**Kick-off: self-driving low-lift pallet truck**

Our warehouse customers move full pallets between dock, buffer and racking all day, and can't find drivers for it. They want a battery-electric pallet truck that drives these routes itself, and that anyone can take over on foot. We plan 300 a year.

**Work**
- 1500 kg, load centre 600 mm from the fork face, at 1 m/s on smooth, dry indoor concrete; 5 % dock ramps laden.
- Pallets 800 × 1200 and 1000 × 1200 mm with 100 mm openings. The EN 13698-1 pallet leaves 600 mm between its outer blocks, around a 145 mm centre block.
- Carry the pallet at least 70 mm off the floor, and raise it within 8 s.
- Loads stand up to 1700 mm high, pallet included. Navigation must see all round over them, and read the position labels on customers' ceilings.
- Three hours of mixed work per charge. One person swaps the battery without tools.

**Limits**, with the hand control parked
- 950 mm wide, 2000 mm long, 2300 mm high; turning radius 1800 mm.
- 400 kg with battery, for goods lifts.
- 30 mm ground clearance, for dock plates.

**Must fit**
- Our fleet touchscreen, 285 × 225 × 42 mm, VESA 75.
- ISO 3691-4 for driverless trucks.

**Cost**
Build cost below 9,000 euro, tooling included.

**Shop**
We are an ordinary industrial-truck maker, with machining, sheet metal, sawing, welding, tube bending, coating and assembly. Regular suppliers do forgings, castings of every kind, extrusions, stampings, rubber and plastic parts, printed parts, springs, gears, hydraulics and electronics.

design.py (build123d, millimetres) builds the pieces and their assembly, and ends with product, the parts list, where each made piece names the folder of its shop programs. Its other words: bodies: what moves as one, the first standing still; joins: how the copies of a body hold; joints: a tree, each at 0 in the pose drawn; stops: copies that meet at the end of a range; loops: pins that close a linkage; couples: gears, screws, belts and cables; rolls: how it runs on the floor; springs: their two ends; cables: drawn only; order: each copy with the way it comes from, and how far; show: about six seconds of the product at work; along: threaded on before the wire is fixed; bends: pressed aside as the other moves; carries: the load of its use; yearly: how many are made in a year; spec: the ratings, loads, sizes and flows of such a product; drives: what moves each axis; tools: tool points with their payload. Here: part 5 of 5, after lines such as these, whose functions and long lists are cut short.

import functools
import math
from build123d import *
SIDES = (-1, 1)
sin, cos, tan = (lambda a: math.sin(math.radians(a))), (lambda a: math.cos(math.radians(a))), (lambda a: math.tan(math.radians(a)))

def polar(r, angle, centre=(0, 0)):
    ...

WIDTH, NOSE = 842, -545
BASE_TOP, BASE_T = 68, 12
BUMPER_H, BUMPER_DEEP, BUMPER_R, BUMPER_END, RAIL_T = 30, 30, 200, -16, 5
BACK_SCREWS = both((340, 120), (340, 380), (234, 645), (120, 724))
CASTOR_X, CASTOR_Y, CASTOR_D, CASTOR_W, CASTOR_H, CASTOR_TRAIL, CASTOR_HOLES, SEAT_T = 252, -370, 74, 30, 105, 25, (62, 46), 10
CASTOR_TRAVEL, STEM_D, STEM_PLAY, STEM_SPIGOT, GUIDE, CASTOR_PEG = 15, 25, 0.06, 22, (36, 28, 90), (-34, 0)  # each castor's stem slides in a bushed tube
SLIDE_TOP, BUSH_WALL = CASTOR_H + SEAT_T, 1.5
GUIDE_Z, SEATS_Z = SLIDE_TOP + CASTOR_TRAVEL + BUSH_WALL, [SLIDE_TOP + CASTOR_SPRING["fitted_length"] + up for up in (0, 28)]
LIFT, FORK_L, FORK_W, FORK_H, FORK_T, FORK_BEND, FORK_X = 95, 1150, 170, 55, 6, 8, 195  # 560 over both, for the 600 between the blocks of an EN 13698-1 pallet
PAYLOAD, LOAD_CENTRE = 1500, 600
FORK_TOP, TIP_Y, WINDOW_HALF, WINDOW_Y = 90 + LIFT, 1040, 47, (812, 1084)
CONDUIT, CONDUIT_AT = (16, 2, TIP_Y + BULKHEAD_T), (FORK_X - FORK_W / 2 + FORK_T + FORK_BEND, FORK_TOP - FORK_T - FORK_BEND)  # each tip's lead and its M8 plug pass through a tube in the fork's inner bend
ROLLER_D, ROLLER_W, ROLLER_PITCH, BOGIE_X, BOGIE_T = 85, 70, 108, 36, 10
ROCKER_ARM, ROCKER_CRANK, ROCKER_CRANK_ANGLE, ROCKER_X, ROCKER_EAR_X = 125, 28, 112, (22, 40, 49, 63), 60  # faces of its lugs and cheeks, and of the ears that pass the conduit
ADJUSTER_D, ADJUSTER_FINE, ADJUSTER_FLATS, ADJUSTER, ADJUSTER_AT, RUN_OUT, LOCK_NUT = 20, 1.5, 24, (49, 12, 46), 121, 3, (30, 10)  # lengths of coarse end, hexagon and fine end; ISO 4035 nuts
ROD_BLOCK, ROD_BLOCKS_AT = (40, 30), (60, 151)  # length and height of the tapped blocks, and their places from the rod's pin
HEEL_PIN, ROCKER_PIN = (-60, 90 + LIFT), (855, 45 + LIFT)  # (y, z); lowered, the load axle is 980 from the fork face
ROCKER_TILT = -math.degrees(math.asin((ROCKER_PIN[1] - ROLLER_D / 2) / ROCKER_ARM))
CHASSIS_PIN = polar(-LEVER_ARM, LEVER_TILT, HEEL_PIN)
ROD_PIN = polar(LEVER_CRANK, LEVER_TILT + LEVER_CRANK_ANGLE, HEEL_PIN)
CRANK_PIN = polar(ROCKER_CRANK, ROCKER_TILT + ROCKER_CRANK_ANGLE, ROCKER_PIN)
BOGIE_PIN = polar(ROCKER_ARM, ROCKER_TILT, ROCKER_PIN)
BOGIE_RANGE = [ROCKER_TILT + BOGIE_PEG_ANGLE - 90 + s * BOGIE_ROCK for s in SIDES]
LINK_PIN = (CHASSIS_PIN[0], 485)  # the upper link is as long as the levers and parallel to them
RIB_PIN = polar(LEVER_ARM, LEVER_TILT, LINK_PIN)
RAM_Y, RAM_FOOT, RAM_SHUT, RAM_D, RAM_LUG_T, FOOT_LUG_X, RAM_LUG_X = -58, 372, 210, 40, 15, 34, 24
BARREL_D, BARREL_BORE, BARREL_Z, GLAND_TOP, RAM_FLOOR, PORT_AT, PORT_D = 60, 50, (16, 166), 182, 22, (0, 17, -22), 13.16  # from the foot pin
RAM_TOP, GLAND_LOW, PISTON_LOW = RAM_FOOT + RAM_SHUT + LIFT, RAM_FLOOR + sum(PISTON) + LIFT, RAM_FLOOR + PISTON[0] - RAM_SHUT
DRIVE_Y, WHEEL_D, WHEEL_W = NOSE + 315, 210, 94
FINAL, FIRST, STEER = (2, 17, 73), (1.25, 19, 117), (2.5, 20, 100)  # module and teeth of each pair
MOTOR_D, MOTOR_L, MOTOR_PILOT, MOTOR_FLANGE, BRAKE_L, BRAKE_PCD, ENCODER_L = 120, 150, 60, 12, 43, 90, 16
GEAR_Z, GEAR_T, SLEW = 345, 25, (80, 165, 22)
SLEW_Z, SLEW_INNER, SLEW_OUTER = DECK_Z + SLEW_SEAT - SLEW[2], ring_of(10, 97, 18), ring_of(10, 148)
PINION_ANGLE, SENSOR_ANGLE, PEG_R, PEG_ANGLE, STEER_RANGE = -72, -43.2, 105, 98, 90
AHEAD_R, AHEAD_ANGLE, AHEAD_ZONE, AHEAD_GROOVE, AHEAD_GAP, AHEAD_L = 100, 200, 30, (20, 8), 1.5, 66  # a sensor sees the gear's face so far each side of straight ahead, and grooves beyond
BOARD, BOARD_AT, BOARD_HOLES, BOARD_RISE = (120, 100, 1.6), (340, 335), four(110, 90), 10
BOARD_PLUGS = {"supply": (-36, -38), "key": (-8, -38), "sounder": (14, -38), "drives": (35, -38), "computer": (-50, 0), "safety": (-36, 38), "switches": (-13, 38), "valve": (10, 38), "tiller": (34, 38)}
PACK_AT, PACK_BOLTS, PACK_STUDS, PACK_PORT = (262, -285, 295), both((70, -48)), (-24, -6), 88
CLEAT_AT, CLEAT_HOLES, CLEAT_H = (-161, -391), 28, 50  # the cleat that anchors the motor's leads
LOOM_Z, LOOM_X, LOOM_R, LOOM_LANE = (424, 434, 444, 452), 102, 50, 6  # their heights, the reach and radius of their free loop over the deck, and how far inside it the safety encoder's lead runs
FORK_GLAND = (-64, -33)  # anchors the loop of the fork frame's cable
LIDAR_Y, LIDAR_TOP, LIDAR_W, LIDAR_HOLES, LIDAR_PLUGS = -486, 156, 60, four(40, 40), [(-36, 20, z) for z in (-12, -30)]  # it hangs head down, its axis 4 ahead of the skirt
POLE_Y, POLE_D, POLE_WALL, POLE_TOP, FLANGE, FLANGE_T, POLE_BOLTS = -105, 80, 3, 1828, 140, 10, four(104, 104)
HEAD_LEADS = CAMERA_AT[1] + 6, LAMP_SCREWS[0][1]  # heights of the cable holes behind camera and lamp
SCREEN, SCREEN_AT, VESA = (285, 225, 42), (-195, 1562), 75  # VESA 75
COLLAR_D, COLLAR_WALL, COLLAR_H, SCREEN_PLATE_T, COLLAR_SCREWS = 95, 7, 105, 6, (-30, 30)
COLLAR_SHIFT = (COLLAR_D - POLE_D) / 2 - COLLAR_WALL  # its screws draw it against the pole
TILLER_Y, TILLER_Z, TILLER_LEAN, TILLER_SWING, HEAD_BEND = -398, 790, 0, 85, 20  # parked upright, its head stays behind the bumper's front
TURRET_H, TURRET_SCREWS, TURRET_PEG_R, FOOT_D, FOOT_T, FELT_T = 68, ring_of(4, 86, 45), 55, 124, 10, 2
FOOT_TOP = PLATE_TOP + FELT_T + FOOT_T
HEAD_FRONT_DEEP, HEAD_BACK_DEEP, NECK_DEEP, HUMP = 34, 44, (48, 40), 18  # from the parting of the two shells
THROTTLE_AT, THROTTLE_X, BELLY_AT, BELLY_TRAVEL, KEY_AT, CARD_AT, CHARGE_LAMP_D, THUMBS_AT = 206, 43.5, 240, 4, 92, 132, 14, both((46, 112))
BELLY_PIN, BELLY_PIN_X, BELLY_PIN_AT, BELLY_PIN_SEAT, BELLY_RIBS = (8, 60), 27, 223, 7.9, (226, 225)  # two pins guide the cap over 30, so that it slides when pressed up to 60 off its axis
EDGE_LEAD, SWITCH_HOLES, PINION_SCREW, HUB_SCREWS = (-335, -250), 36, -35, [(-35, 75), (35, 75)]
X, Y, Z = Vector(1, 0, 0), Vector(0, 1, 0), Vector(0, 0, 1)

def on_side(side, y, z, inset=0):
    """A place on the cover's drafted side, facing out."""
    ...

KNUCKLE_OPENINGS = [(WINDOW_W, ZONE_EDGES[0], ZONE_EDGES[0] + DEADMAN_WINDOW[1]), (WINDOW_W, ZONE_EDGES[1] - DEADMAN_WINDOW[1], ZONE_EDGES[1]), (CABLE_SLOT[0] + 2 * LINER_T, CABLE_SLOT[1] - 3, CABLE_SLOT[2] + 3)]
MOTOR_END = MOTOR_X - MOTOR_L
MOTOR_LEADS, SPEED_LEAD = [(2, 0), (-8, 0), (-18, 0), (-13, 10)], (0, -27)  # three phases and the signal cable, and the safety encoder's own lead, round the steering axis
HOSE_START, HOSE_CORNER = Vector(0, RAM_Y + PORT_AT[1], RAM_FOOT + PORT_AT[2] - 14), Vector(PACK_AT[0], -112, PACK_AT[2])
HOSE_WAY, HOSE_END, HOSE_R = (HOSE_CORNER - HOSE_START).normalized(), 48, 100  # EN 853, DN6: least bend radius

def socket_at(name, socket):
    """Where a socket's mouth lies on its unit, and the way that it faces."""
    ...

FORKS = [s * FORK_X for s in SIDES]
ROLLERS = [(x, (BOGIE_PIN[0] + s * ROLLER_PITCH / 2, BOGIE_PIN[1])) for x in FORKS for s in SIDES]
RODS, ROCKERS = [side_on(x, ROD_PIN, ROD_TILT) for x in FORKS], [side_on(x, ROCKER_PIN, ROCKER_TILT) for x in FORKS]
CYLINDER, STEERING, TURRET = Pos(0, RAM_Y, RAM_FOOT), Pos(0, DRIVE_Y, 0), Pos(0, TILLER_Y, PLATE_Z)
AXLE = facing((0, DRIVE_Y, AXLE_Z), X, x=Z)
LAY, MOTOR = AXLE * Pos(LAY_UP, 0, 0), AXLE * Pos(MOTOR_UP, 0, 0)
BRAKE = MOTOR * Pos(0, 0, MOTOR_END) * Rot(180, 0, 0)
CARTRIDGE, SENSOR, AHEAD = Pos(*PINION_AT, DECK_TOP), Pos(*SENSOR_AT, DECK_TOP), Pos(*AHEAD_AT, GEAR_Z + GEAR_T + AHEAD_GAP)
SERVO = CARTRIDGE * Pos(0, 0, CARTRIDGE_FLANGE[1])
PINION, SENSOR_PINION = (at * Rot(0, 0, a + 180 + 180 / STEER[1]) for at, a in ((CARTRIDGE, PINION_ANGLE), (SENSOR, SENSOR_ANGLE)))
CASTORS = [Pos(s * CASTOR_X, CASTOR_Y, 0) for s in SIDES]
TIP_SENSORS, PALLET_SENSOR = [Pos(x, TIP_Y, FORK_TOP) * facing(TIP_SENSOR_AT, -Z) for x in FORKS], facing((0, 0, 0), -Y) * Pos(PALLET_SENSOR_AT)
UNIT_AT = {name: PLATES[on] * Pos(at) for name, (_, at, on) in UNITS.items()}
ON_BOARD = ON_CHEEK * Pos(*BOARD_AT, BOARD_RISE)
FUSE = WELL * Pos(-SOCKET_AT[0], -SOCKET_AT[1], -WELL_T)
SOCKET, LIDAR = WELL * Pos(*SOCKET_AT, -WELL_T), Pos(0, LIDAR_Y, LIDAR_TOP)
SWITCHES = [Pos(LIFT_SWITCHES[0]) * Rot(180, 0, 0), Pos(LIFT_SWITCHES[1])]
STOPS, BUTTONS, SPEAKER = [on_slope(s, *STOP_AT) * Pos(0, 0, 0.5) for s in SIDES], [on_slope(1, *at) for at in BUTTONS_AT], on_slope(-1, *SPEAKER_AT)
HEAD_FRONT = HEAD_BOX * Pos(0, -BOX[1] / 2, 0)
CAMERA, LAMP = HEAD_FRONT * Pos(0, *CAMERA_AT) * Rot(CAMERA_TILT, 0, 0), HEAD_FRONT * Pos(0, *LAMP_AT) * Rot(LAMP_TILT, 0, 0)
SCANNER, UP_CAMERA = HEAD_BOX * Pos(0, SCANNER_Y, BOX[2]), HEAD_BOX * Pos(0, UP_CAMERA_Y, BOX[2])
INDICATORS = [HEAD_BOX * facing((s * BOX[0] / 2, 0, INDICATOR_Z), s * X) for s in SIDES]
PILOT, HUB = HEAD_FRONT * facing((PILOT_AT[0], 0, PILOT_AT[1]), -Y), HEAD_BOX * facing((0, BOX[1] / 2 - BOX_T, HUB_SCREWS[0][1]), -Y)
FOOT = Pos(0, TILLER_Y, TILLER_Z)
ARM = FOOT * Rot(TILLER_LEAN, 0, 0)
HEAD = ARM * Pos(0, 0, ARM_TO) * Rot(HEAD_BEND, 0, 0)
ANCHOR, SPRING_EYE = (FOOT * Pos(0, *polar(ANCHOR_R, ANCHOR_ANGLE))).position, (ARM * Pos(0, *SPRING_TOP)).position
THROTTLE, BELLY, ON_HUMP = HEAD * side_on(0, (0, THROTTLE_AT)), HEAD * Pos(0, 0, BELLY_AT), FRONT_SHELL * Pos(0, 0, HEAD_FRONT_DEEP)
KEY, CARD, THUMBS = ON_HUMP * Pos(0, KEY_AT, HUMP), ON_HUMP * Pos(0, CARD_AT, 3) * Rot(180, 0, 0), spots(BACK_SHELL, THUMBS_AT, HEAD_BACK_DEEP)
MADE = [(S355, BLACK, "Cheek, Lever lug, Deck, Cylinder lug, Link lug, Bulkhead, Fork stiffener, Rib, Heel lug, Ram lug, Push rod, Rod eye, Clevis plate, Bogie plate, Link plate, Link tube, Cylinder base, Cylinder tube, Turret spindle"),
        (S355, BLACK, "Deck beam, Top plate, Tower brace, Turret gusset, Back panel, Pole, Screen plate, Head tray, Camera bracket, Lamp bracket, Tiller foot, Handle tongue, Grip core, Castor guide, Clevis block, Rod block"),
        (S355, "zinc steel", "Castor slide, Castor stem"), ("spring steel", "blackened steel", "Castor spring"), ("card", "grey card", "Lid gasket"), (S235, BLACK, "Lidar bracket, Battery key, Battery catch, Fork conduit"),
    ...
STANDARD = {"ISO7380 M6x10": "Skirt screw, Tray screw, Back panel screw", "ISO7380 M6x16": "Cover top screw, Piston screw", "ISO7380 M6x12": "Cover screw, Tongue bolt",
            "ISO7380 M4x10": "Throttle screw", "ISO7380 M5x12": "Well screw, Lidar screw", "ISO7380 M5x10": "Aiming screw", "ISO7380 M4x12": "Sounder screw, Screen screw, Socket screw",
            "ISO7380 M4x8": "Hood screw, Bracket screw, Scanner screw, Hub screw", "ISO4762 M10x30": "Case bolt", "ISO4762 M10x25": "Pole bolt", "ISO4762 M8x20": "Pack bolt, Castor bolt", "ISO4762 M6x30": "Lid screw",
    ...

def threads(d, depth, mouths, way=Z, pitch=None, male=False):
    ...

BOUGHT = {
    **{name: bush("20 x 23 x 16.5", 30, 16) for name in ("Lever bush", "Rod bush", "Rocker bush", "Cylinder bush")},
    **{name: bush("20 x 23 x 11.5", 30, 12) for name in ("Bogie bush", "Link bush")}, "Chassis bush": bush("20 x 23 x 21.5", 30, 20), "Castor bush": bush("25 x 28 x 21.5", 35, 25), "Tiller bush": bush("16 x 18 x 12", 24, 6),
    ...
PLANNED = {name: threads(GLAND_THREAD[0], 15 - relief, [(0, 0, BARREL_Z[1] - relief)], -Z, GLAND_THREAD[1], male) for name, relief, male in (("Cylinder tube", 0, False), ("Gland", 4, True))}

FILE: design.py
PLANNED |= {"Clevis block": threads(ADJUSTER_D, ROD_BLOCK[0], [(0, 0, 0)]), "Rod block": threads(ADJUSTER_D, ROD_BLOCK[0], [(0, 0, 0)], Z, ADJUSTER_FINE),
            "Adjusting screw": threads(ADJUSTER_D, ADJUSTER[0] - RUN_OUT, [(0, 0, -ADJUSTER[0])], male=True) + threads(ADJUSTER_D, ADJUSTER[2] - RUN_OUT, [(0, 0, sum(ADJUSTER[1:]))], -Z, ADJUSTER_FINE, True)}
PIECES = {**{name: {"folder": name.lower().replace(" ", "_"), "material": material, "finish": finish, **({"threads": PLANNED[name]} if name in PLANNED else {})} for material, finish, names in MADE for name in names.split(", ")},
          **{name: {"bought": size} for size, names in STANDARD.items() for name in names.split(", ")}, **BOUGHT}


def named(text):
    """'Deck, Cheek 1-2, Pin 3' gives Deck-1, Cheek-1, Cheek-2, Pin-3."""
    out = []
    for item in text.split(", "):
        name, _, numbers = item.rpartition(" ")
        if item[0] == "@":
            out.append(item)
        elif numbers[0].isdigit():
            first, _, last = numbers.partition("-")
            out += [f"{name}-{k}" for k in range(int(first), int(last or first) + 1)]
        else:
            out.append(item + "-1")
    return out


def nth(k, each):
    """The numbers of the k-th set of so many copies."""
    return f"{each * (k - 1) + 1}-{each * k}"


# ---------------------------------------------------------------- what moves
HANDS = {1: "left", 2: "right"}
BODIES = {"chassis": "Base plate",
          "forks": "Bulkhead, Fork 1-2, Fork tip 1-2, Fork stiffener 1-4, Rib 1-2, Heel lug 1-2, Ram lug 1-2, Rocker shaft 1-2, Shaft screw 1-2, Lever pin 1-2, Circlip 1-2, Link bush 3-4, Link shim 3-4, Cylinder bush 3-4, "
                   "Finger guard, Tip sensor 1-2, Tip sensor screw 1-4, Pallet sensor, Sensor nut, Fork junction, Unit screw 19-20, Fork conduit 1-2, Cable bush 1-4, Clip shim 1-2",
          "upper link": "Link tube, Link plate 1-4, Link pin 1-4, Circlip 7-10, Clip shim 7-10",
          "barrel": "Cylinder tube, Cylinder base, Hose fitting, Gland, Wiper, Foot pin, Circlip 11, Clip shim 11", "piston": "Piston rod, Piston seal, Piston plate, Piston screw, Ram pin, Circlip 12, Clip shim 12",
          "drive unit": "Gear case, Gear lid, Lid screw 1-10, Lid dowel 1-2, Axle seal, Wheel bearing outer, Tail bearing outer, Lay bearing outer 1-2, Traction stator, Motor screw 1-4, Brake body, Brake screw 1-3, Motor encoder, "
                        "Motor encoder screw 1-2, Steering gear, Case bolt 1-4, Case dowel 1-2, Stop peg 1, Steering bearing inner, Inner ring screw 1-10, Lid gasket, Oil plug 1-2, Breather, Pilot ring",
          "drive wheel": "Wheel axle, Wheel key, Final key, Final gear, Wheel bearing inner, Tail shim, Tail bearing inner, Drive wheel hub, Drive tyre, Wheel washer, Wheel nut",
          "layshaft": "Layshaft, Lay key, First gear, Lay bearing inner 1-2", "traction rotor": "Traction rotor, Motor pinion, Brake key, Brake disc, Motor encoder hub",
          "steering pinion": "Steering pinion, Steering motor shaft, Pinion key, Pinion bearing inner 1-2, Pinion circlip", "sensor pinion": "Sensor pinion, Steering encoder shaft, Pinion screw",
          "turret": "Tiller foot, Turret spindle, Turret bearing inner 1-2, Turret circlip, Tiller sensor hub, Spindle screw, Turret peg, Foot cheek 1-2, Tiller pin, Tiller circlip, Anchor pin, Anchor spacer 1-2, Deadman sensor, Deadman screw 1-2, "
                    "Tiller clip shim, Cable bush 5-6",
          "tiller": "Tiller arm, Knuckle disc 1-2, Knuckle band, Tiller bush 1-2, Arm pin, Arm spacer 1-2, Handle tongue, Handle front, Handle back, Handle screw 1-8, Tongue bolt 1-4, Tiller panel, Tiller panel screw 1-4, Key switch, Key nut, "
                    "Tiller card, Card screw 1-2, Throttle sensor, Belly switch, Thumb switch 1-2, Thumb nut 1-2, Grip core, Charge lamp, Arm screw 1-2, Knuckle plug, Knuckle liner, Tiller shim 1-2",
          "spring tube": "Gas spring tube", "spring rod": "Gas spring rod", "throttle": "Throttle shaft, Throttle 1-2, Throttle screw 1-2", "belly button": "Belly button, Belly plunger, Belly pin 1-2"}
for k, hand in HANDS.items():
    BODIES |= {f"{hand} lever": f"Lift lever {k}, Lever bush {nth(k, 4)}, Chassis bush {k}, Lever shim {nth(k, 2)}, Chassis shim {k}",
               f"{hand} rod": f"Push rod {k}, Rod eye {k}, Clevis plate {nth(k, 2)}, Rod bush {nth(k, 2)}, Rod pin {k}, Circlip {4 + k}, Clip shim {4 + k}, Clevis block {k}, Rod block {k}, Adjusting screw {k}, Clevis nut {k}, Rod nut {k}",
               f"{hand} rocker": f"Rocker {k}, Rocker bush {nth(k, 2)}, Rocker shim {nth(k, 2)}, Crank pin {k}, Bogie pin {k}, Bogie peg {nth(k, 2)}, Spring pin {k}, Spring pin {2 + k}",
               f"{hand} bogie": f"Bogie plate {nth(k, 2)}, Bogie bush {nth(k, 2)}, Roller axle {nth(k, 2)}, Roller bearing inner {nth(k, 4)}, Roller shim {nth(k, 4)}",
               f"{hand} castor slide": f"Castor slide {k}, Castor stem {k}, Castor peg {k}, Castor plate {k}, Castor bolt {nth(k, 4)}, Stem washer {k}, Stem screw {k}",
               f"{hand} castor": f"Castor fork {k}", f"{hand} castor wheel": f"Castor wheel {k}", f"{hand} stop button": f"Stop button head {k}"}
BODIES |= {f"roller {k}": f"Roller core {k}, Roller tyre {k}, Roller bearing outer {nth(k, 2)}" for k in range(1, 5)}


def joined(how, *pairs):
    """'Deck + Cheek 1-2': one copy to each of the others, or two lists in step."""
    out = []
    for text in pairs:
        a, b = map(named, text.split(" + "))
        out += [[a[k * len(a) // len(b)], other, how] for k, other in enumerate(b)]
    return out


JOINS = [
    *joined("weld", "Base plate + Cheek 1-2, Lever lug 1-2, Arch, Rear frame, Side post 1-2, Front post 1-2, Bumper rail, Lidar bracket", "Cheek 1-2 + Castor seat 1-4", "Castor guide 1-2 + Castor seat 1-4", "Castor slide 1-2 + Castor stem 1-2",  # MAG fillets
            "Deck + Cheek 1-2, Cylinder lug 1-2, Link lug 1-2, Tower 1-2, Deck beam", "Top plate + Tower 1-2, Tower brace, Turret gusset 1-2, Arch", "Tower brace + Tower 1-2, Turret gusset 1-2", "Arch + Rear frame",
            "Bulkhead + Fork 1-2, Fork stiffener 1-4, Rib 1-2, Heel lug 1-2, Ram lug 1-2", "Fork 1-2 + Fork stiffener 1-4", "Fork 1-2 + Fork tip 1-2", "Fork 1-2 + Rib 1-2", "Fork 1-2 + Heel lug 1-2", "Fork 1-2 + Fork conduit 1-2",
            "Clevis block 1-2 + Clevis plate 1-4", "Push rod 1-2 + Rod block 1-2", "Push rod 1-2 + Rod eye 1-2", "Link tube + Link plate 1-4", "Cylinder tube + Cylinder base",
            "Pole + Pole flange, Pole gusset 1-4, Pole cap", "Pole flange + Pole gusset 1-4", "Screen collar + Screen plate", "Battery well 1 + Battery well 2, Well end 1-2", "Battery well 2 + Well end 1-2, Battery key",
            "Tiller foot + Turret spindle, Foot cheek 1-2", "Tiller arm + Knuckle disc 1-2, Knuckle band, Handle tongue", "Knuckle band + Knuckle disc 1-2", "Handle tongue + Grip core"),
    # Wrapped and split bushes, spring pins, dowels, seals and clinch nuts come oversize, and are drawn as fitted, at their holes' sizes
    *joined("press", "Lift lever 1-2 + Lever bush 1-8", "Lift lever 1-2 + Chassis bush 1-2", "Castor guide 1-2 + Castor bush 1-4", "Castor slide 1-2 + Castor peg 1-2",
            "Rod eye 1-2 + Rod bush 1-4", "Rocker 1-2 + Rocker bush 1-4", "Rocker 1-2 + Bogie peg 1-4", "Bogie plate 1-4 + Bogie bush 1-4", "Link lug 1-2, Rib 1-2 + Link bush 1-4",
            "Cylinder lug 1-2, Ram lug 1-2 + Cylinder bush 1-4", "Knuckle disc 1-2 + Tiller bush 1-2", "Rocker 1-2, Rocker 1-2 + Spring pin 1-4", "Head tray + Clinch nut 1-10",
            "Roller core 1-4 + Roller bearing outer 1-8", "Roller axle 1-4 + Roller bearing inner 1-8", "Roller axle 1-4 + Bogie plate 1-2, Bogie plate 1-2, Bogie plate 3-4, Bogie plate 3-4",
            "Gear case + Axle seal, Wheel bearing outer, Lid dowel 1-2, Case dowel 1-2", "Gear lid + Tail bearing outer", "Wheel axle + Final gear, Wheel bearing inner, Tail bearing inner",
            "Layshaft + First gear, Lay bearing inner 1-2", "Traction rotor + Motor pinion, Motor encoder hub", "Steering gear + Stop peg 1", "Deck + Stop peg 2-3", "Gland + Wiper",
            "Rib 1-2, Cheek 1-2 + Lever pin 1-2, Chassis pin 1-2", "Clevis plate 2-3 + Rod pin 1-2", "Link plate 1-2, Link plate 1-2 + Link pin 1-4", "Foot cheek 1 + Tiller pin", "Pole flange + Pole dowel 1-2",
            "Turret housing + Turret bearing outer 1-2", "Turret spindle + Turret bearing inner 1-2", "Tiller foot + Turret peg", "Anchor pin + Foot cheek 2", "Tiller arm + Arm pin", "Belly plunger + Belly button",
            "Belly button + Belly pin 1-2", "Steering pinion + Pinion bearing inner 1-2", "Pinion housing + Pinion bearing outer 1", "Fork conduit 1-2, Turret spindle + Cable bush 1-6"),
    *joined("snap", "Lever pin 1-2, Chassis pin 1-2, Rod pin 1-2, Link pin 1-4, Foot pin, Ram pin + Circlip 1-12", "Tiller pin + Tiller circlip", "Turret spindle + Turret circlip", "Steering pinion + Pinion circlip"),
    *joined("glue", "Bumper rail + Safety edge", "Bulkhead + Finger guard", "Top plate + Friction ring", "Knuckle band + Knuckle plug, Knuckle liner"), *joined("rests", "Battery + Battery well 1-2")]


def hinge(name, on, at, axis=X, moves=None, **more):
    return {"name": name, "type": "hinge", "on": on, "moves": moves or name, "at": list(at), "axis": list(axis), **more}


def slide(name, on, at, axis, moves=None, **more):
    return {**hinge(name, on, at, axis, moves, **more), "type": "slide"}


def way_of(place, way=Z):
    return (place * Pos(way)).position - place.position


JOINTS = [hinge("steering", "chassis", (0, DRIVE_Y, SLEW_Z), Z, "drive unit", range=[-STEER_RANGE, STEER_RANGE]),
          hinge("drive wheel", "drive unit", AXLE.position), hinge("layshaft", "drive unit", LAY.position), hinge("traction rotor", "drive unit", MOTOR.position),
          hinge("steering pinion", "chassis", SERVO.position, Z), hinge("sensor pinion", "chassis", SENSOR.position, Z),
          hinge("barrel", "chassis", CYLINDER.position), slide("lift", "barrel", (0, RAM_Y, RAM_FOOT + GLAND_TOP), Z, "piston", range=[-LIFT, 0]),
          *[hinge(f"{hand} lever", "chassis", (x, *CHASSIS_PIN)) for hand, x in zip(HANDS.values(), FORKS)],
          hinge("forks", "left lever", (-FORK_X, *HEEL_PIN)), hinge("upper link", "chassis", (0, *LINK_PIN)),
          hinge("turret", "chassis", TURRET.position, Z, range=[-STEER_RANGE, STEER_RANGE], holds_by=["Friction ring-1", "Tiller foot-1"]),
          hinge("tiller", "turret", FOOT.position, range=[0, TILLER_SWING], holds_by=["Gas spring rod-1", "Anchor pin-1"]),  # it keeps no setting: the gas spring returns it to the upright stop and holds it there
          hinge("spring tube", "tiller", SPRING_EYE), slide("spring rod", "spring tube", SPRING_EYE, (SPRING_EYE - ANCHOR).normalized()),
          hinge("throttle", "tiller", THROTTLE.position, range=[-30, 30], holds_by=["Throttle sensor-1", "Throttle shaft-1"]),  # it keeps no setting: the sensor's own spring centres it
          slide("belly button", "tiller", BELLY.position, -way_of(HEAD), range=[0, BELLY_TRAVEL], holds_by=["Belly switch-1", "Belly plunger-1"])]  # it keeps no setting: the switch's own spring pushes it out
LOOPS = [("piston", "forks", (0, RAM_Y, RAM_TOP)), ("upper link", "forks", (0, *RIB_PIN)), ("right lever", "forks", (FORK_X, *HEEL_PIN)), ("spring rod", "turret", ANCHOR)]
END_STOPS = [("lift", 0, "Piston rod, Gland"), ("lift", -LIFT, "Piston plate, Cylinder base"), *[("turret", s * STEER_RANGE, "Turret peg, Top plate") for s in SIDES],
             *[("tiller", at, "Knuckle disc, Anchor pin") for at in (0, TILLER_SWING)], ("belly button", 0, "Belly plunger, Belly switch"), ("belly button", BELLY_TRAVEL, "Belly button, Handle back")]
# The floor sets each bogie's angle. The stop buttons' twist to release has no joint
for (k, hand), x, castor, stop in zip(HANDS.items(), FORKS, CASTORS, STOPS):
    JOINTS += [hinge(f"{hand} rod", f"{hand} lever", (x, *ROD_PIN)), hinge(f"{hand} rocker", "forks", (x, *ROCKER_PIN)), hinge(f"{hand} bogie", f"{hand} rocker", (x, *BOGIE_PIN), range=BOGIE_RANGE, holds_by="load"),
               slide(f"{hand} castor slide", "chassis", castor.position + GUIDE_Z * Z, Z, range=[0, CASTOR_TRAVEL]),
               hinge(f"{hand} castor", f"{hand} castor slide", castor.position + 85 * Z, Z), hinge(f"{hand} castor wheel", f"{hand} castor", castor.position + Vector(0, CASTOR_TRAIL, CASTOR_D / 2)),
               slide(f"{hand} stop button", "chassis", stop.position, -way_of(stop), range=[0, 5], holds_by=[f"Stop button body-{k}", f"Stop button head-{k}"])]
    LOOPS.append((f"{hand} rod", f"{hand} rocker", (x, *CRANK_PIN)))
    END_STOPS += [(f"{hand} stop button", at, f"Stop button head {k}, Stop button body {k}") for at in (0, 5)]
    END_STOPS += [(f"{hand} bogie", at, f"Bogie plate {2 * k}, Bogie peg {2 * k}") for at in BOGIE_RANGE]
    END_STOPS += [(f"{hand} castor slide", 0, f"Stem washer {k}, Castor bush {2 * k}"), (f"{hand} castor slide", CASTOR_TRAVEL, f"Castor slide {k}, Castor bush {2 * k - 1}")]
JOINTS += [hinge(f"roller {k + 1}", f"{HANDS[k // 2 + 1]} bogie", (x, *at)) for k, (x, at) in enumerate(ROLLERS)]


# ---------------------------------------------------------------- order of assembly
def put(text, *moves):
    """The copies, and their moves from their place outward."""
    moves = [Vector(m) for m in moves]
    return {"put": named(text), **({"path": [list(m) for m in moves]} if len(moves) > 1 else {"from": list(moves[0].normalized()), "travel": moves[0].length} if moves else {})}


def group(name, *steps):
    return {"group": name, "steps": list(steps)}


def from_sides(name, first=1, reach=40, *then):
    """A left and a right copy, each from its own side (from the middle, if reach is negative)."""
    return [put(f"{name} {first + k}", s * reach * X, *then) for k, s in enumerate(SIDES)]


def clipped(first, reach, *then):
    """The shims and circlips of a left and a right pin."""
    return [*from_sides("Clip shim", first, reach, *then), *from_sides("Circlip", first, reach, *then)]


def bearing(name, k=1):
    return f"{name} bearing inner {k}, {name} bearing outer {k}"


def linkage(k, hand):
    a, rod_way = 2 * k - 1, way_of(RODS[0], X)
    return [*[group(f"roller {r}", put(f"Roller core {r}, Roller tyre {r}"), put(bearing("Roller", 2 * r - 1), -30 * X), put(f"Roller axle {r}", 100 * X), put(bearing("Roller", 2 * r), 40 * X), *from_sides("Roller shim", 2 * r - 1)) for r in (a, a + 1)],
            group(f"{hand} bogie", put(f"Bogie plate {a}"), put(f"@roller {a}", 40 * X), put(f"@roller {a + 1}", 40 * X), put(f"Bogie plate {a + 1}", 30 * X), *from_sides("Bogie bush", a)),
            group(f"{hand} clevis", put(f"Clevis block {k}"), *from_sides("Clevis plate", a)),
            group(f"{hand} adjuster", put(f"Adjusting screw {k}"), put(f"Clevis nut {k}", -50 * rod_way), put(f"Rod nut {k}", 50 * rod_way)),
            group(f"{hand} rod", put(f"Push rod {k}"), put(f"Rod eye {k}", 40 * rod_way), put(f"Rod block {k}", -40 * rod_way), *from_sides("Rod bush", a), put(f"@{hand} adjuster", -40 * rod_way), put(f"@{hand} clevis", -40 * rod_way)),
            group(f"{hand} rocker", put(f"Rocker {k}"), *from_sides("Rocker bush", a), put(f"@{hand} bogie", -120 * Z), put(f"Bogie pin {k}", 140 * X), put(f"Spring pin {2 + k}", -50 * way_of(ROCKERS[0], Y)), *from_sides("Bogie peg", a),
                  put(f"@{hand} rod", 80 * Z), put(f"Crank pin {k}", 120 * X), put(f"Spring pin {k}", -50 * way_of(ROCKERS[0], X))),
            group(f"{hand} lever", put(f"Lift lever {k}"), *from_sides("Lever bush", 4 * k - 3), *from_sides("Lever bush", 4 * k - 1), put(f"Chassis bush {k}", 40 * SIDES[k - 1] * X))]


def sprung_castor(k, hand):
    """A jack under the wheel squeezes the spring while the stem's screw goes in."""
    return [put(f"Castor bush {2 * k - 1}", -120 * Z), put(f"Castor bush {2 * k}", 25 * Z, OUT_FRONT),
            group(f"{hand} castor", put(f"Castor slide {k}"), put(f"Castor stem {k}", 20 * Z), put(f"Castor peg {k}", 130 * Z), put(f"Castor plate {k}, Castor fork {k}, Castor wheel {k}", -20 * Z),
                  put(f"Castor bolt {nth(k, 4)}", 140 * Z), put(f"Castor spring {k}", 120 * Z)),
            put(f"@{hand} castor", -230 * Z), put(f"Stem washer {k}", 10 * Z, OUT_FRONT), put(f"Stem screw {k}", 25 * Z, OUT_FRONT)]


UP_ARM, UP_HEAD, PANEL_FRONT = way_of(ARM), way_of(HEAD), way_of(HEAD, -Y)
OUT_FRONT, OUT_REAR, OUT_BELOW = -600 * Y, 300 * Y, -450 * Z
ORDER = [
    *[group(f"{hand} guide", put(f"Castor guide {k}"), put(f"Castor seat {2 * k - 1}", 60 * Z), put(f"Castor seat {2 * k}", 30 * Z)) for k, hand in HANDS.items()],
    put("Base plate"), put("Cheek 1-2", 50 * Z), put("Lever lug 1-2", 400 * Z), *[put(f"@{hand} guide", 400 * Z) for hand in HANDS.values()], put("Bumper rail", -50 * Z),
    group("top plate", put("Top plate"), put("Tower brace", -40 * Z), put("Turret gusset 1-2", -80 * Z)),
    group("deck", put("Deck"), put("Cylinder lug 1-2", -60 * Z), put("Deck beam", 60 * Z), put("Link lug 1-2", 60 * Z), put("Tower 1-2", 120 * Z), put("@top plate", 90 * Z)),
    # The deck's weldment is milled and reamed by itself. The levers' pivots and the castors' guides are reamed once it is on the cheeks, while arch and side posts are still off
    put("@deck", 100 * Z), put("Arch", OUT_REAR), put("Rear frame", 40 * Y), put("Side post 1-2, Front post 1-2, Lidar bracket", 10 * Z, OUT_FRONT),
    put("Data plate", -80 * X), put("Plate rivet 1-4", -80 * X),
    *from_sides("Link bush", 1, 20, OUT_FRONT), *from_sides("Cylinder bush", 1, -20, OUT_REAR), put("Stop peg 2-3", OUT_BELOW),
    group("piston", put("Piston rod"), put("Piston seal", -20 * Z), put("Piston plate", -20 * Z), put("Piston screw", -30 * Z)),
    group("cylinder", put("Cylinder tube"), put("Cylinder base", -30 * Z), put("@piston", 80 * Z), put("Gland", 220 * Z), put("Wiper", 180 * Z), put("Hose fitting", -30 * Z)),
    put("Lift switch 1", -30 * Z, -40 * X, OUT_REAR), put("Switch screw 1-2", -30 * Z, -40 * X, OUT_REAR), put("Lift switch 2", 10 * Z, OUT_REAR), put("Switch screw 3-4", 30 * Z, OUT_REAR),
    group("upper link", put("Link tube"), *from_sides("Link plate", 1, 60), *from_sides("Link plate", 3, 60)),
    put("@upper link", OUT_REAR), put("Link shim 1-2", OUT_FRONT), *from_sides("Link pin", 1, -48, 100 * Z, OUT_REAR), *clipped(7, 15, OUT_FRONT),
    put("@cylinder", OUT_REAR), put("Foot shim 1-2", OUT_REAR), put("Foot pin", -115 * X, OUT_REAR), put("Clip shim 11", 15 * X, OUT_REAR), put("Circlip 11", 15 * X, OUT_REAR), put("Cable gland 2", OUT_BELOW),
    *[step for k, hand in HANDS.items() for step in linkage(k, hand)],
    *[group(f"{hand} fork", put(f"Fork {k}"), put(f"Fork stiffener {nth(k, 2)}", -70 * Z), put(f"Fork conduit {k}", -1100 * Y), put(f"Fork tip {k}", 40 * Y)) for k, hand in HANDS.items()],
    group("forks", put("Bulkhead"), put("@left fork", 40 * Y), put("@right fork", 40 * Y), put("Rib 1-2", -300 * Y), put("Heel lug 1-2, Ram lug 1-2", -300 * Y),
          put("Cable bush 1, Cable bush 3", -120 * Y), *[put(f"Cable bush {2 * k}", 9 * Y, 8 * s * X - 8 * Z, -120 * Z) for k, s in zip(HANDS, SIDES)],
          *from_sides("Link bush", 3, 150), *from_sides("Cylinder bush", 3, -18, 60 * Z),
          *[step for (k, hand), s in zip(HANDS.items(), SIDES) for step in (put(f"@{hand} rocker", -120 * Z), put(f"Rocker shim {nth(k, 2)}", -200 * Z), put(f"Rocker shaft {k}", 200 * s * X), put(f"Shaft screw {k}", -200 * Z), put(f"@{hand} lever", -200 * Y))],
          put("Lever shim 1-4", -200 * Y), *from_sides("Lever pin", 1, -110, -200 * Y), *clipped(1, 80), *from_sides("Rod pin", 1, -100, -200 * Y), *clipped(5, 80),
          put("Finger guard", 40 * Y), put("Tip sensor 1-2", -200 * Z), put("Tip sensor screw 1-4", -200 * Z), put("Pallet sensor, Fork junction", -220 * Y), put("Sensor nut, Unit screw 19-20", -220 * Y)),
    put("Back panel", OUT_REAR), put(f"Back panel screw 1-{len(BACK_SCREWS)}", OUT_REAR),
    put("@forks", OUT_REAR), put("Chassis shim 1-2", 50 * Z, 35 * Y, 200 * Z), *from_sides("Chassis pin", 1, -80, -200 * Z), *clipped(3, 15, 110 * Z, OUT_FRONT),
    put("Link shim 3-4", 20 * Z, OUT_FRONT), *from_sides("Link pin", 3, -90, 50 * Z, OUT_FRONT), *clipped(9, 15, OUT_FRONT), put("Ram pin", -92 * X, -60 * Z, -60 * Y, 40 * X, OUT_FRONT),
    put("Clip shim 12", 15 * X, -60 * Z, OUT_FRONT), put("Circlip 12", 15 * X, -60 * Z, OUT_FRONT),
    group("steering motor", put("Steering motor, Steering motor shaft"), put("Pinion key", 50 * way_of(PINION, X))),
    group("pinion", put("Steering pinion"), put(bearing("Pinion"), 50 * Z), put("Pinion housing", 50 * Z), put(bearing("Pinion", 2), 30 * Z), put("Pinion circlip", 20 * Z)),
    put("@pinion", 80 * Z, OUT_FRONT), put("@steering motor", 48 * Z, OUT_FRONT), put("Servo screw 1-4", -90 * Z, OUT_FRONT),
    put("Steering encoder, Steering encoder shaft", 60 * Z, OUT_FRONT), put("Steering encoder screw 1-3", -100 * Z, OUT_FRONT), put("Sensor pinion", -80 * Z, OUT_FRONT), put("Pinion screw", -20 * way_of(SENSOR_PINION, X), OUT_FRONT),
    put(bearing("Steering"), OUT_BELOW), put("Outer ring screw 1-10", OUT_BELOW),
    group("motor", put("Traction stator, Traction rotor"), put("Motor pinion", 50 * X), put("Pilot ring", 60 * X), put("Brake key", 80 * Z), put("Brake body, Brake disc", -70 * X), put("Brake screw 1-3", -70 * X), put("Motor encoder, Motor encoder hub", -30 * X), put("Motor encoder screw 1-2", -30 * X)),
    group("axle", put("Wheel axle"), put("Final key", 30 * Z), put("Final gear", 70 * X), put("Wheel bearing inner", -130 * X), put("Tail shim", 30 * X), put("Tail bearing inner", 30 * X)),
    group("layshaft", put("Layshaft"), put("Lay key", 30 * Z), put("First gear", 40 * X), put(bearing("Lay"), -30 * X), put(bearing("Lay", 2), 30 * X)),
    group("gear train", put("@axle"), put("@layshaft", 100 * Z)), group("lid", put("Gear lid"), put("Tail bearing outer", -30 * X)),
    group("drive unit", put("Gear case"), put("Lid dowel 1-2", 30 * X), put("Case dowel 1-2", 30 * Z), put("Wheel bearing outer", 120 * X), put("@gear train", 220 * X), put("Lid gasket", 30 * X), put("@lid", 30 * X), put("Lid screw 1-10", 40 * X),
          put("Axle seal", -100 * X), put("Wheel key", 10 * Z, -100 * X), put("Drive wheel hub, Drive tyre", -130 * X), put("Wheel washer", -60 * X), put("Wheel nut", -60 * X), put("@motor", -200 * X), put("Motor screw 1-4", -240 * X),
          put("Oil plug 1-2, Breather", 30 * X), put("Steering gear", 40 * Z), put("Case bolt 1-4, Stop peg 1", 60 * Z)),
    put("@drive unit", OUT_BELOW), put("Inner ring screw 1-10", 250 * Z, OUT_FRONT), put("Cable cleat", OUT_FRONT), put("Cleat screw 1-2", 70 * Z, OUT_FRONT), put("Ahead sensor", 60 * Z, OUT_FRONT), put("Sensor nut 2", 30 * Z, OUT_FRONT),
    put("Sounder", -30 * way_of(SPEAKER), OUT_FRONT), put("Sounder screw 1-4, Arch screw 1-2", 200 * way_of(SPEAKER)),
    *[step for k, at in zip(HANDS, STOPS) for step in (put(f"Stop disc {k}", 250 * way_of(at)), put(f"Stop button body {k}, Stop button head {k}", 250 * way_of(at)), put(f"Button nut {k}", -48 * way_of(at), OUT_FRONT))],
    put("Mode button, Push button 1-2", 250 * way_of(BUTTONS[0])), put("Button nut 3-5", -40 * way_of(BUTTONS[0]), OUT_FRONT),
    put("Power pack", 250 * X), put("Pack bolt 1-2", 250 * X), *[step for k, hand in HANDS.items() for step in sprung_castor(k, hand)],
    put("Safety controller", -300 * X), put("Unit screw 15-16", -300 * X), put("Steering controller", 300 * X), put("Unit screw 17-18", 300 * X),
    put("Computer, Converter, Key relay", -20 * X, 130 * Z, OUT_FRONT), put("Unit screw 9-14", -60 * X, 130 * Z, OUT_FRONT), put("Standoff 1-4", -250 * X), put("IO board", -250 * X), put("Board screw 1-4", -250 * X),
    put("Lower lidar", -200 * Y), put("Lidar screw 1-4", 30 * Z, -200 * Y),
    group("panel", put("Electrical panel"), put("Traction controller, Main contactor, Main fuse, Steering fuse", -60 * Y), put("Unit screw 1-8", -70 * Y)), put("@panel", -200 * Y), put("Panel bolt 1-4", -200 * Y),
    group("turret housing", put("Turret housing"), put(bearing("Turret"), 80 * Z), put("Turret spacer", 80 * Z), put(bearing("Turret", 2), 30 * Z)),
    put("@turret housing", -200 * Y), put("Turret screw 1-4", -85 * Z, -200 * Y), put("Friction ring", 30 * Z),
    group("tiller panel", put("Tiller panel"), put("Key switch", 60 * PANEL_FRONT), put("Key nut", -50 * PANEL_FRONT), put("Tiller card, Charge lamp", -40 * PANEL_FRONT), put("Card screw 1-2", -40 * PANEL_FRONT)),
    group("throttle", put("Throttle sensor, Throttle shaft"), *from_sides("Throttle"), *from_sides("Throttle screw")),
    group("handle back", put("Handle back"), put("Thumb switch 1-2", -40 * PANEL_FRONT), put("Thumb nut 1-2", 60 * PANEL_FRONT), put("@throttle", 60 * PANEL_FRONT), put("Belly switch, Belly plunger", 60 * PANEL_FRONT)),
    group("belly button", put("Belly button"), put("Belly pin 1-2", -60 * UP_HEAD)),

    group("arm", put("Knuckle band"), *from_sides("Knuckle disc"), put("Tiller arm", 40 * UP_ARM), put("Handle tongue", 60 * UP_ARM), put("Grip core", 60 * PANEL_FRONT),
          *from_sides("Tiller bush"), *[put(name, way_of(ARM, (0, *polar(60, (start + end) / 2)))) for name, (_, start, end) in zip(("Knuckle plug", "Knuckle liner"), KNUCKLE_OPENINGS)],
          put("Anchor spacer 1-2", 297 * UP_ARM, way_of(ARM, -80 * Y)),
          put("Gas spring tube, Gas spring rod", way_of(ARM, 2 * Y), way_of(ARM, 11 * Y + 220 * Z), way_of(ARM, 10 * Y), 240 * UP_ARM), put("Arm spacer 1-2", way_of(ARM, -21 * Y), 94 * UP_ARM, way_of(ARM, -80 * Y)),
          put("Arm pin", 100 * X), put("Arm screw 1-2", way_of(ARM, -120 * Y)),
          put("@handle back", -150 * PANEL_FRONT), put("Tongue bolt 1-4", -150 * PANEL_FRONT), put("Handle front", 150 * PANEL_FRONT), put("Handle screw 1-8", -150 * PANEL_FRONT), put("@belly button", 60 * UP_HEAD),
          put("@tiller panel", 80 * PANEL_FRONT), put("Tiller panel screw 1-4", 80 * PANEL_FRONT)),
    group("tiller", put("Tiller foot"), put("Turret spindle", -30 * Z), put("Foot cheek 1-2", 30 * Z), put("Turret peg", -120 * Z), put("Cable bush 5", -30 * Z), put("Cable bush 6", 100 * Z), put("Deadman sensor", 90 * Z), put("Deadman screw 1-2", 100 * Z),
          put("@arm", 100 * Z), put("Tiller shim 1-2", -100 * Y), put("Tiller pin", -130 * X), put("Tiller clip shim", 30 * X), put("Tiller circlip", 30 * X), put("Anchor pin", 130 * X)),
    put("@tiller", 140 * Z), put("Turret circlip", -36 * Z, -200 * Y), put("Tiller sensor, Tiller sensor hub", -32 * Z, -200 * Y), put("Tiller sensor screw 1-2", -30 * Z, -200 * Y), put("Spindle screw", -200 * Y),
    group("well", put("Battery well"), put("Battery well 2", 30 * X), put("Well end", -30 * Y), put("Well end 2", 30 * Y), put("Battery key", 20 * Z),
          put("Battery socket, Logic fuse", -30 * Z), put("Socket screw 1-4", 300 * Z), put("Socket nut 1-4", -30 * Z)),
    put("@well", 320 * Z), put("Well screw 1-4", 40 * Z),
    group("collar", put("Screen collar"), put("Screen plate", -20 * X)),
    group("tray", put("Head tray"), *from_sides("Clinch nut", 1, -10, 160 * Z), *from_sides("Clinch nut", 3, -10, 160 * Z), put("Clinch nut 5-10", 10 * Y, 160 * Z)),
    group("hood", put("Head hood"), put("Top scanner, Ceiling camera", 40 * Z), put("Scanner screw 1-4, Head nut 3", -170 * Z), *[put(f"Indicator {k}, Indicator lens {k}", 50 * s * X) for k, s in zip(HANDS, SIDES)],
          *from_sides("Head nut", 1, -35, -90 * Z)),
    group("pole", put("Pole flange"), put("Pole", 30 * Z), *[put(f"Pole gusset {k + 1}", (*polar(50, 90 * k), 0)) for k in range(4)], put("Pole cap", 30 * Z), put("Pole dowel 1-2", -30 * Z), put("@collar", 400 * Z), put("Collar screw 1-2", 40 * X),
          put("Grommet 3", -40 * X), put("Screen, Screen glass", -20 * X), put("Screen screw 1-4", 120 * X),
          put("Cable gland", 30 * Z), put("@tray", 40 * Z), put("Tray screw 1-4", 170 * Z), put("Sensor hub", 120 * Z), put("Hub screw 1-2", 30 * Y), put("Pilot lamp", -160 * Y), put("Pilot nut", 28 * Y, 160 * Z),
          put("Camera bracket, Lamp bracket", -160 * Y), put("Bracket screw 1-6, Grommet 1-2", -160 * Y), put("Depth camera", -80 * Y), put("Arc lamp, Arc lamp lens", -130 * Y), *from_sides("Aiming screw"), *from_sides("Aiming screw", 3),
          put("@hood", 170 * Z), *from_sides("Hood screw"), *from_sides("Hood screw", 3)),
    put("@pole", 10 * Z, 200 * Y), put("Pole bolt 1-4", 100 * Z),
    put("Skirt", -400 * Y), put("Skirt screw 1-2", -100 * Y), *[put(f"Skirt screw {2 + k}", 100 * way_of(on_side(s, 0, 0))) for k, s in zip(HANDS, SIDES)], put("Safety edge", -80 * Z),
    put("Cover washer 1-2", 30 * Z), put("Cover", -500 * Y), put("Cover washer 3-4", 30 * Z), *[put(f"Cover screw {k}", 100 * way_of(on_side(s, 0, 0))) for k, s in zip(HANDS, SIDES)], put("Cover top screw 1-2", 40 * Z),
    put("Battery", 300 * Z), put("Battery catch", 80 * Z), put("Catch screw", 80 * Z)]


# ---------------------------------------------------------------- cables
BEND = 3.5  # radius of a fixed bend, in diameters


def lead(d, *steps, on="chassis", finish="black rubber", place=Location()):
    """A cable along straight runs with round bends. A step is a point, or a dict of the coordinates that change.
    A body's name among the steps carries what follows, and a number is the radius of the bends that follow."""
    points, bodies, radii, radius = [], [], [], BEND * d
    for step in steps:
        if isinstance(step, str):
            on = step
        elif isinstance(step, (int, float)):
            radius = step
        else:
            points.append(Vector(*(step.get(c, v) for c, v in zip("xyz", points[-1]))) if isinstance(step, dict) else Vector(step))
            bodies.append(on)
            radii.append(radius)
    points = [at(place, p) for p in points]
    ways = [(b - a).normalized() for a, b in zip(points, points[1:])]
    through = [(bodies[0], points[0], ways[0])]
    for body, p, r, a, b in zip(bodies[1:], points[1:], radii[1:], ways, ways[1:]):
        back = r * tan(a.get_angle(b) / 2)
        through += [(body, p - a * back, a), (body, p + b * back, b)]
    through.append((bodies[-1], points[-1], ways[-1]))
    return {"d": d, "finish": finish, "through": [[body, list(p), list(w)] for body, p, w in through]}


def at(place, *point):
    return (place * Pos(*point)).position


def plug(name, socket):
    return at(UNIT_AT[name], socket_at(name, socket)[0])


def drop_to(name, socket):
    end = plug(name, socket)
    return dict(x=end.X, y=end.Y), end


def pad(name, pin=0):
    u, v = BOARD_PLUGS[name]
    return at(ON_BOARD, u + 2.5 * pin, v, BOARD[2])


def down_to_board(name, x, pin=0):
    end = pad(name, pin)
    return dict(x=x, y=end.Y, z=440), dict(z=end.Z), end


def along_to(name, socket):
    end = plug(name, socket)
    return dict(x=end.X, z=end.Z), end


def steering_loop(z, d, inward=0):
    """Up the steering axis, and round a free loop over the deck to the cleat: over 500 long, so that steering bends it and doesn't wring it."""
    return dict(z=z), "chassis", LOOM_R - 2 * inward, dict(x=LOOM_X - inward, y=DRIVE_Y), LOOM_R - inward, dict(y=DRIVE_Y - 2 * LOOM_R - 1 + inward), dict(x=CLEAT_AT[0] - inward), BEND * d


def motor_lead(xy, z, socket, d, colour):
    end = plug(DRIVE, socket)
    return lead(d, at(STEERING, *xy, GEAR_Z - 2), *steering_loop(z, d), dict(y=end.Y), dict(x=end.X), end, on="drive unit", finish=colour + " rubber")


def tip_lead(side, sensor, socket):
    x, z, turn = side * CONDUIT_AT[0], CONDUIT_AT[1], WINDOW_Y[1] + 6
    end = plug("Fork junction", socket)
    rise = [dict(z=z + 30), dict(x=end.X, z=z + 70)] if side < 0 else [dict(x=end.X)]
    return lead(4, at(sensor, 0, 9, 10), dict(y=turn), (side * (FORK_X - 52), turn, z - 8), (x, TIP_Y + 12, z), dict(y=end.Y), *rise, end, on="forks")


DRIVE, STEER_UNIT, SAFETY = "Traction controller", "Steering controller", "Safety controller"
# Battery rail, 24 V, 140 A for seconds: socket, 125 A fuse, main contactor, traction controller, and back; 16 mm2.
#   Traction motor (45 A, 110 A peak): three high-flex 16 mm2 phases up the steering axis. Its encoder's incremental output and its brake (1 A) reach the controller by the signal cable beside them.
#   Pump motor (55 A): the controller's pump output, two 16 mm2 leads.
#   Steering motor (10 A, 28 A peak): contactor, 30 A fuse, steering controller; 4 mm2. Its minus, key feed, torque-off pair and CAN come from the traction controller in one cable.
#   Steering encoder and tiller angle sensor: inputs of the steering controller.
# Key circuit, 24 V, 0.1 A: battery socket, 1 A fuse beside it, IO board, two cores of the tiller's cable to the key switch and back, the key relay's coil. With the key off nothing draws current.
# Key rail, 24 V, 7 A: battery socket, 10 A fuse beside it, the key relay's contact. The cable from the traction controller brings the battery's minus to the relay's coil and on to the converter.
#   Both controllers' key inputs, which precharge their capacitors; from there the safety controller's contacts for contactor, torque off and brake.
# Logic rail, 24 V, 5 A: key relay, converter, then computer and IO board. It is isolated from the battery, as are the CAN ports of both drives.
#   Computer: lower lidar's data, screen, and the head's hub (scanner, two cameras, arc lamp, indicators, pilot lamp), each by one cable with supply and data.
#   IO board, 2.5 A fuse: sounder (0.2 A), two lift switches, the safety controller with its sensors (0.6 A), and CAN to it, computer, drives and tiller card (throttle, thumb switches).
#   Lowering valve (0.8 A), wholly on this rail: the board's 1.25 A fuse, a potential-free contact of the safety controller, the solenoid, the board's low-side switch, the converter's minus.
# Stop circuit, hard-wired to the safety controller, with no computer in it:
#   In, two channels each: mode button, both stop buttons, safety edge, lower lidar, dead-man sensor, belly switch, the motor encoder's sine and cosine, the straight-ahead sensor, the tip sensors.
#   In, one channel each: reset, override, pallet sensor, the contactor's mirror contact.
#   Out: the contactor's coil; as a second channel, safe torque off of both controllers; the plus of the brake and of the lowering valve; the lidar's field set; the traction controller's emergency reverse.
#   Stop buttons, overspeed, a wrong direction, channels that disagree and, when self-driving, the edge open all four contacts, so that the brake falls in, and latch until reset is pressed.
#   The contactor closes only once its mirror contact has shown it open and the controllers report their precharge done. A change of mode counts only at rest, and after reset.
#   Self-driving: the tiller must stay out of its drive zone; pulling it down or pressing the belly button brakes. Lidar and tip sensors brake, and the truck goes on 2 s after their field is clear; the pallet sensor only ends travel forks first.
#   By hand: the lidar's and tip sensors' fields are off, and the truck drives at up to 1 m/s with the tiller in its drive zone. Leaving the zone brakes, the edge brakes and bars travel nose first, and neither latches.
#   By hand, the belly button leaves contactor and torque on, whatever tiller and edge say: it bars travel nose first, and drives forks first at 0.2 m/s for as long as it is pressed.
#   Speed and direction come from the safety encoder, and the steering's zone from the sensor over the gear; neither passes through a drive. Laden, the truck reacts in 0.1 s (0.15 by lidar) and brakes at 1.1 m/s2.
#   Self-driving nose first and straight: 1 m/s, 610 to stop on the level and 980 down a 5 % ramp, in a field that reaches 1100 past the edge. Forks first and straight: 0.2 m/s, 38 to stop, in the tip sensors' 150.
#   Where the edge is the only guard, self-driving steered past 30 degrees or under override: 0.08 m/s, 11 to stop, of the edge's 15 of travel.
#   By hand only, the override button mutes the edge for 10 s, to work clear of an obstacle at the side. Without power, the brake's hand release frees the wheel.
#   The upright tiller's head stands 12 behind the edge's front: up there only the depth camera watches, and routes keep clear of overhangs.
CABLES = [
    lead(9, at(SOCKET, 14, -17, -10), dict(y=-338), *drop_to("Main fuse", "in"), finish="red rubber"),
    lead(9, plug("Main fuse", "out"), *drop_to("Main contactor", "in"), finish="red rubber"), lead(9, plug("Main contactor", "out"), plug(DRIVE, "plus"), finish="red rubber"),
    lead(9, at(SOCKET, -10, -17, -10), dict(y=-355), *drop_to(DRIVE, "minus")),
    *map(motor_lead, MOTOR_LEADS, LOOM_Z, ("u", "v", "w", "motor"), (9, 9, 9, 6), ("yellow", "green", "blue", "black")),
    lead(4, (-6, -51.1, MOTOR_END - 25), dict(y=-66), dict(z=MOTOR_END + 30), on="drive unit", place=MOTOR),
    lead(4, (6, -24.3, MOTOR_END - BRAKE_L - 8), dict(y=-66), dict(z=MOTOR_END + 30), on="drive unit", place=MOTOR),
    *[lead(9, at(Pos(PACK_AT), x, -62, 110), dict(y=-385), dict(z=330), dict(x=PACK_AT[0] + x - 18, y=plug(DRIVE, socket).Y, z=250), dict(z=z), *drop_to(DRIVE, socket), finish=finish)
      for x, z, socket, finish in zip(PACK_STUDS, (130, 116), ("pump-", "pump+"), ("black rubber", "red rubber"))],
    lead(5, plug("Main contactor", "branch"), dict(x=208), dict(z=plug("Steering fuse", "in").Z), plug("Steering fuse", "in"), finish="red rubber"),
    lead(5, plug("Steering fuse", "out"), dict(z=475), *drop_to(STEER_UNIT, "feed"), finish="red rubber"),
    lead(8, plug(DRIVE, "steering"), dict(x=100), dict(z=462), dict(x=152, y=-390), *drop_to(STEER_UNIT, "control")),
    lead(6, at(SERVO, 3.6, -42, 161), dict(y=-437), *along_to(STEER_UNIT, "motor")), lead(5, at(SENSOR, 0, -26, 28), dict(y=-380), dict(z=490), *drop_to(STEER_UNIT, "encoder")),
    lead(4, at(TURRET, 35, 0, -TURRET_H - 9), dict(x=130), *along_to(STEER_UNIT, "tiller")),
    lead(5, at(SOCKET, 24, 11, -10), dict(x=FUSE.position.X), at(FUSE, 0, -17, -10)),
    lead(3, at(FUSE, -24, -13, -10), dict(x=3), dict(x=-48, y=-269), dict(x=-248), dict(y=pad("key", 1).Y, z=420), dict(z=pad("key").Z), pad("key", 1), finish="red rubber"),
    lead(5, at(FUSE, -24, -7, -10), dict(x=0), dict(x=-50, y=-263), dict(x=-245), dict(y=-115), dict(z=plug("Key relay", "in").Z), *along_to("Key relay", "in")),
    lead(5, plug("Key relay", "out"), *drop_to("Converter", "in")), lead(5, plug("Key relay", "drives"), dict(y=plug(DRIVE, "key").Y), plug(DRIVE, "key")),
    lead(4, plug("Key relay", "key"), dict(y=pad("key", -1).Y), pad("key", -1) - 35 * X, pad("key", -1)),
    lead(5, plug("Converter", "out"), dict(z=210), dict(y=plug("Computer", "supply").Y, z=250), plug("Computer", "supply")),
    lead(5, plug("Converter", "board"), dict(z=205), dict(x=-235, y=pad("supply").Y, z=235), dict(z=pad("supply").Z), pad("supply")),
    lead(5, plug("Computer", "bus"), dict(z=410), dict(y=pad("computer").Y), dict(z=pad("computer").Z), pad("computer")), lead(5, pad("drives"), dict(x=-235), dict(y=plug(DRIVE, "bus").Y), plug(DRIVE, "bus")),
    lead(5, at(SPEAKER, 0, 0, -41), at(SPEAKER, 0, 0, -60), dict(y=pad("sounder").Y), dict(z=pad("sounder").Z), pad("sounder")),
    # the stop circuit
    lead(6, plug(SAFETY, "board"), dict(z=500), *down_to_board("safety", -225)),
    lead(5, plug(SAFETY, "contactor"), dict(y=-425), dict(y=plug("Main contactor", "coil").Y, z=465), dict(z=170), *drop_to("Main contactor", "coil")),
    lead(6, plug(SAFETY, "drives"), dict(y=-425), dict(y=plug(DRIVE, "safety").Y, z=465), dict(z=plug(DRIVE, "safety").Z), plug(DRIVE, "safety")),
    lead(6, at(LIDAR, LIDAR_PLUGS[0]), dict(x=-75), dict(x=-130, y=-421), dict(z=470), dict(x=-138, z=500), *along_to(SAFETY, "lidar")),
    lead(5, at(STOPS[0], 0, 0, -47), at(STOPS[0], 0, 0, -66), *drop_to(SAFETY, "left")),
    lead(5, at(STOPS[1], 0, 0, -47), at(STOPS[1], 0, 0, -66), dict(y=-175), dict(x=plug(SAFETY, "right").X), *drop_to(SAFETY, "right")),
    lead(5, (BUMPER_DEEP - WIDTH / 2, EDGE_LEAD[1], BASE_TOP - BUMPER_H + 10), dict(x=EDGE_LEAD[0]), dict(z=140), (-262, -274, 300), dict(z=485), *drop_to(SAFETY, "edge")),
    *[lead(4, at(place, 0, 0, -40), at(place, 0, 0, -56), dict(y=y), dict(x=190, z=plug(SAFETY, socket).Z), *along_to(SAFETY, socket)) for place, y, socket in zip(BUTTONS, (-158, -164, -170), ("mode", "reset", "override"))],
    lead(5, at(BRAKE, 25, 0, BRAKE_L + ENCODER_L - 5), dict(z=GEAR_Z - 7), dict(x=-120, y=DRIVE_Y + SPEED_LEAD[1]), dict(x=SPEED_LEAD[0]), *steering_loop(LOOM_Z[-1], 5, LOOM_LANE), dict(y=-418), *along_to(SAFETY, "speed"), on="drive unit"),
    lead(4, at(AHEAD, 0, 0, AHEAD_L), dict(z=454), *drop_to(SAFETY, "ahead")),
    lead(3, (0, TILLER_Y + 22, FOOT_TOP + 2.5), dict(y=TILLER_Y + 3), "chassis", dict(z=plug(SAFETY, "deadman").Z), *along_to(SAFETY, "deadman"), on="turret"),
    *map(tip_lead, SIDES, TIP_SENSORS, HANDS.values()), lead(4, at(PALLET_SENSOR, -5, 0, 26), *drop_to("Fork junction", "pallet"), on="forks"),
    lead(6, plug("Fork junction", "chassis"), "chassis", 29, dict(z=170), dict(x=FORK_GLAND[0]), BEND * 6, dict(z=436), dict(y=-140, z=421), dict(x=-195), dict(y=-235), dict(z=460), dict(x=-162, z=500), plug(SAFETY, "forks"), on="forks"),
    # sensors, valve, head and tiller
    lead(6, at(LIDAR, LIDAR_PLUGS[1]), dict(x=-110), (-230, -425, 170), dict(z=262), dict(x=-250, y=-380), dict(y=-290), *drop_to("Computer", "lidar")),
    lead(5, at(Pos(PACK_AT), 18, -95, 0), dict(y=-400), dict(z=430), (165, -345, 618), dict(x=-175), *down_to_board("valve", -235)),
    lead(4, at(SWITCHES[0], 0, 9, 14), dict(y=-84), dict(x=-75), dict(y=-140), dict(x=-165), dict(y=-326), *down_to_board("switches", -215, 1)),
    lead(4, at(SWITCHES[1], -12, 0, 11), dict(x=-235), dict(y=pad("switches", -1).Y), dict(z=pad("switches").Z), pad("switches", -1)),
    lead(5, (COLLAR_SHIFT - COLLAR_D / 2 - SCREEN_PLATE_T, POLE_Y, SCREEN_AT[1]), dict(x=-10), dict(z=655), dict(x=-125), dict(x=-211, y=-150, z=545), plug("Computer", "screen")),
    lead(8, at(HUB, 0, -18, 24), dict(y=POLE_Y), dict(z=640), dict(x=-120, y=-125), dict(x=-211, y=-173, z=535), plug("Computer", "head")),
    lead(4, at(SCANNER, 0, 0, -8), dict(z=HUB.position.Z + 22), at(HUB, 0, 22, 24)), lead(4, at(UP_CAMERA, 0, 0, -24), dict(z=HUB.position.Z + 30)),
    *[lead(4, at(place, 0, 0, -30), dict(x=20 * s), dict(y=HUB.position.Y - 24)) for place, s in zip(INDICATORS, SIDES)],
    lead(4, at(CAMERA, 0, 22, 0), at(CAMERA, 0, 40, 0), at(HEAD_FRONT, 0, -30, HEAD_LEADS[0]), dict(y=-170), at(HUB, 14, 12, 70), at(HUB, 14, 12, 24)),
    lead(4, at(LAMP, 0, 20, 0), at(LAMP, 0, 31.4, 0), dict(y=-180), at(HUB, -8, -3, 70), at(HUB, -8, -3, 24)),
    lead(4, at(PILOT, 0, 0, -24), dict(y=-150), at(HUB, -32, -25, 50), at(HUB, -32, -25, 24)),
    lead(6, at(CARD, 10, 10, 14), at(HEAD, 10, 3, CARD_AT - 10), at(HEAD, 10, -17, 24), at(ARM, 12, -6, 245), at(ARM, 22, -12, 195), at(ARM, 20, -6, 90), "turret", at(FOOT, 0, 16, 8), at(FOOT, 0, 16, -12), at(FOOT, 0, -1.8, -34),
         "chassis", dict(z=606), dict(x=-178, y=-374), *down_to_board("tiller", -240), on="tiller"),
    *[lead(2.5, *way, dict(y=11 - HEAD_FRONT_DEEP), on="tiller", place=HEAD) for way in (
        ((0, 36 - HUMP - HEAD_FRONT_DEEP, KEY_AT), dict(y=-4), dict(z=CARD_AT - 12)), ((-5, 0, THROTTLE_AT - 17), dict(z=CARD_AT + 12)), ((15, -9, BELLY_AT - 6), dict(x=BELLY_PIN_X + 9), dict(z=200), dict(x=12, z=CARD_AT + 12)),
        *[((x, HEAD_BACK_DEEP - 22, z), dict(y=-6), dict(x=x / 3, z=CARD_AT + 2)) for x, z in THUMBS_AT])],
    lead(13, HOSE_START + HOSE_WAY * HOSE_END, "chassis", HOSE_R, HOSE_CORNER, dict(y=PACK_AT[1] + PACK_PORT), on="barrel")]  # hydraulic hose DN6


def lifted(share):
    """The lift at a share of its stroke, with the bogies flat on the floor."""
    swing = ROCKER_TILT + math.degrees(math.asin((ROCKER_PIN[1] - LIFT * (1 - share) - ROLLER_D / 2) / ROCKER_ARM))
    return {"lift": LIFT * (share - 1), "left bogie": swing, "right bogie": swing}


product = {
    "name": "Self-driving low-lift pallet truck, 1500 kg", "yearly": 300,
    "pieces": PIECES, "bodies": {name: named(text) for name, text in BODIES.items()}, "joins": JOINS, "joints": JOINTS,
    "loops": [{"between": [a, b], "at": list(p), "axis": list(X)} for a, b, p in LOOPS],
    "stops": [{"joint": joint, "at": value, "between": named(text)} for joint, value, text in END_STOPS],
    "couples": [{"follows": "layshaft", "drive": "drive wheel", "ratio": -FINAL[2] / FINAL[1], "between": named("Layshaft, Final gear")},
                {"follows": "traction rotor", "drive": "layshaft", "ratio": -FIRST[2] / FIRST[1], "between": named("Motor pinion, First gear")},
                *[{"follows": name.lower(), "drive": "steering", "ratio": -STEER[2] / STEER[1], "between": named(name + ", Steering gear")} for name in ("Steering pinion", "Sensor pinion")]],
    "drives": [{"joint": "drive wheel", "by": named("Traction stator, Traction rotor"), "rated": 100, "peak": 240, "speed": 546, "brake": True},  # 4 N m through 26.4:1; 1 m/s
               {"joint": "steering", "by": named("Steering motor, Steering motor shaft"), "rated": 130, "peak": 260, "speed": 60},  # 28 N m through 5:1
               {"joint": "lift", "by": named("Cylinder tube, Piston rod"), "rated": 19600, "peak": 21600, "speed": 18, "brake": True}],  # 100 and 110 bar on the piston; its brake is the pack's check valve, and it sinks by its weight
    "tools": [{"on": "Fork-1", "at": [0, LOAD_CENTRE, FORK_TOP], "payload_kg": PAYLOAD}],  # the load's centre, midway between the two forks of one weldment
    "carries": [{"on": named("Fork 1-2"), "newtons": 14700}],
    "rolls": {"along": [0, -1, 0], "driven_by": "drive wheel",
              "wheels": [["drive wheel", "Drive tyre-1"], *[[f"roller {k}", f"Roller tyre-{k}"] for k in range(1, 5)], *[[f"{hand} castor wheel", f"Castor wheel-{k}"] for k, hand in HANDS.items()]]},
    "springs": [{"copy": "Gas spring tube-1", "from": ["tiller", list(SPRING_EYE)], "to": ["turret", list(ANCHOR)]},
                *[{"copy": f"Castor spring-{k}", "from": [f"{hand} castor slide", list(at(castor, 0, 0, SLIDE_TOP))], "to": ["chassis", list(at(castor, 0, 0, SEATS_Z[0]))]} for (k, hand), castor in zip(HANDS.items(), CASTORS)]],
    "bends": [named("Finger guard, Back panel")],
    "cables": CABLES, "order": ORDER,
    "show": [*[{"move": lifted(share), "seconds": 0.3, "steady": True} for share in (0.75, 0.4, 0)], {"move": {"drive wheel": -330}, "seconds": 1.3},
             *[{"move": lifted(share), "seconds": 0.4, "steady": True} for share in (0.4, 0.75, 1)], {"move": {"drive wheel": 0}, "seconds": 1.3},
             {"move": {"steering": 60, "turret": 60, "tiller": 45}, "seconds": 1}, {"move": {"steering": -45, "turret": -45}, "seconds": 1.2}, {"move": {"steering": 0, "turret": 0, "tiller": 0}, "seconds": 0.8}],
    "spec": {"grams": 337000, "size": [WIDTH, None, None], "volts": 24, "mates": [["Screen plate-1", "VESA 75"]], "loads": [{"in": "Cylinder tube-1", "bar": 110}]},
}
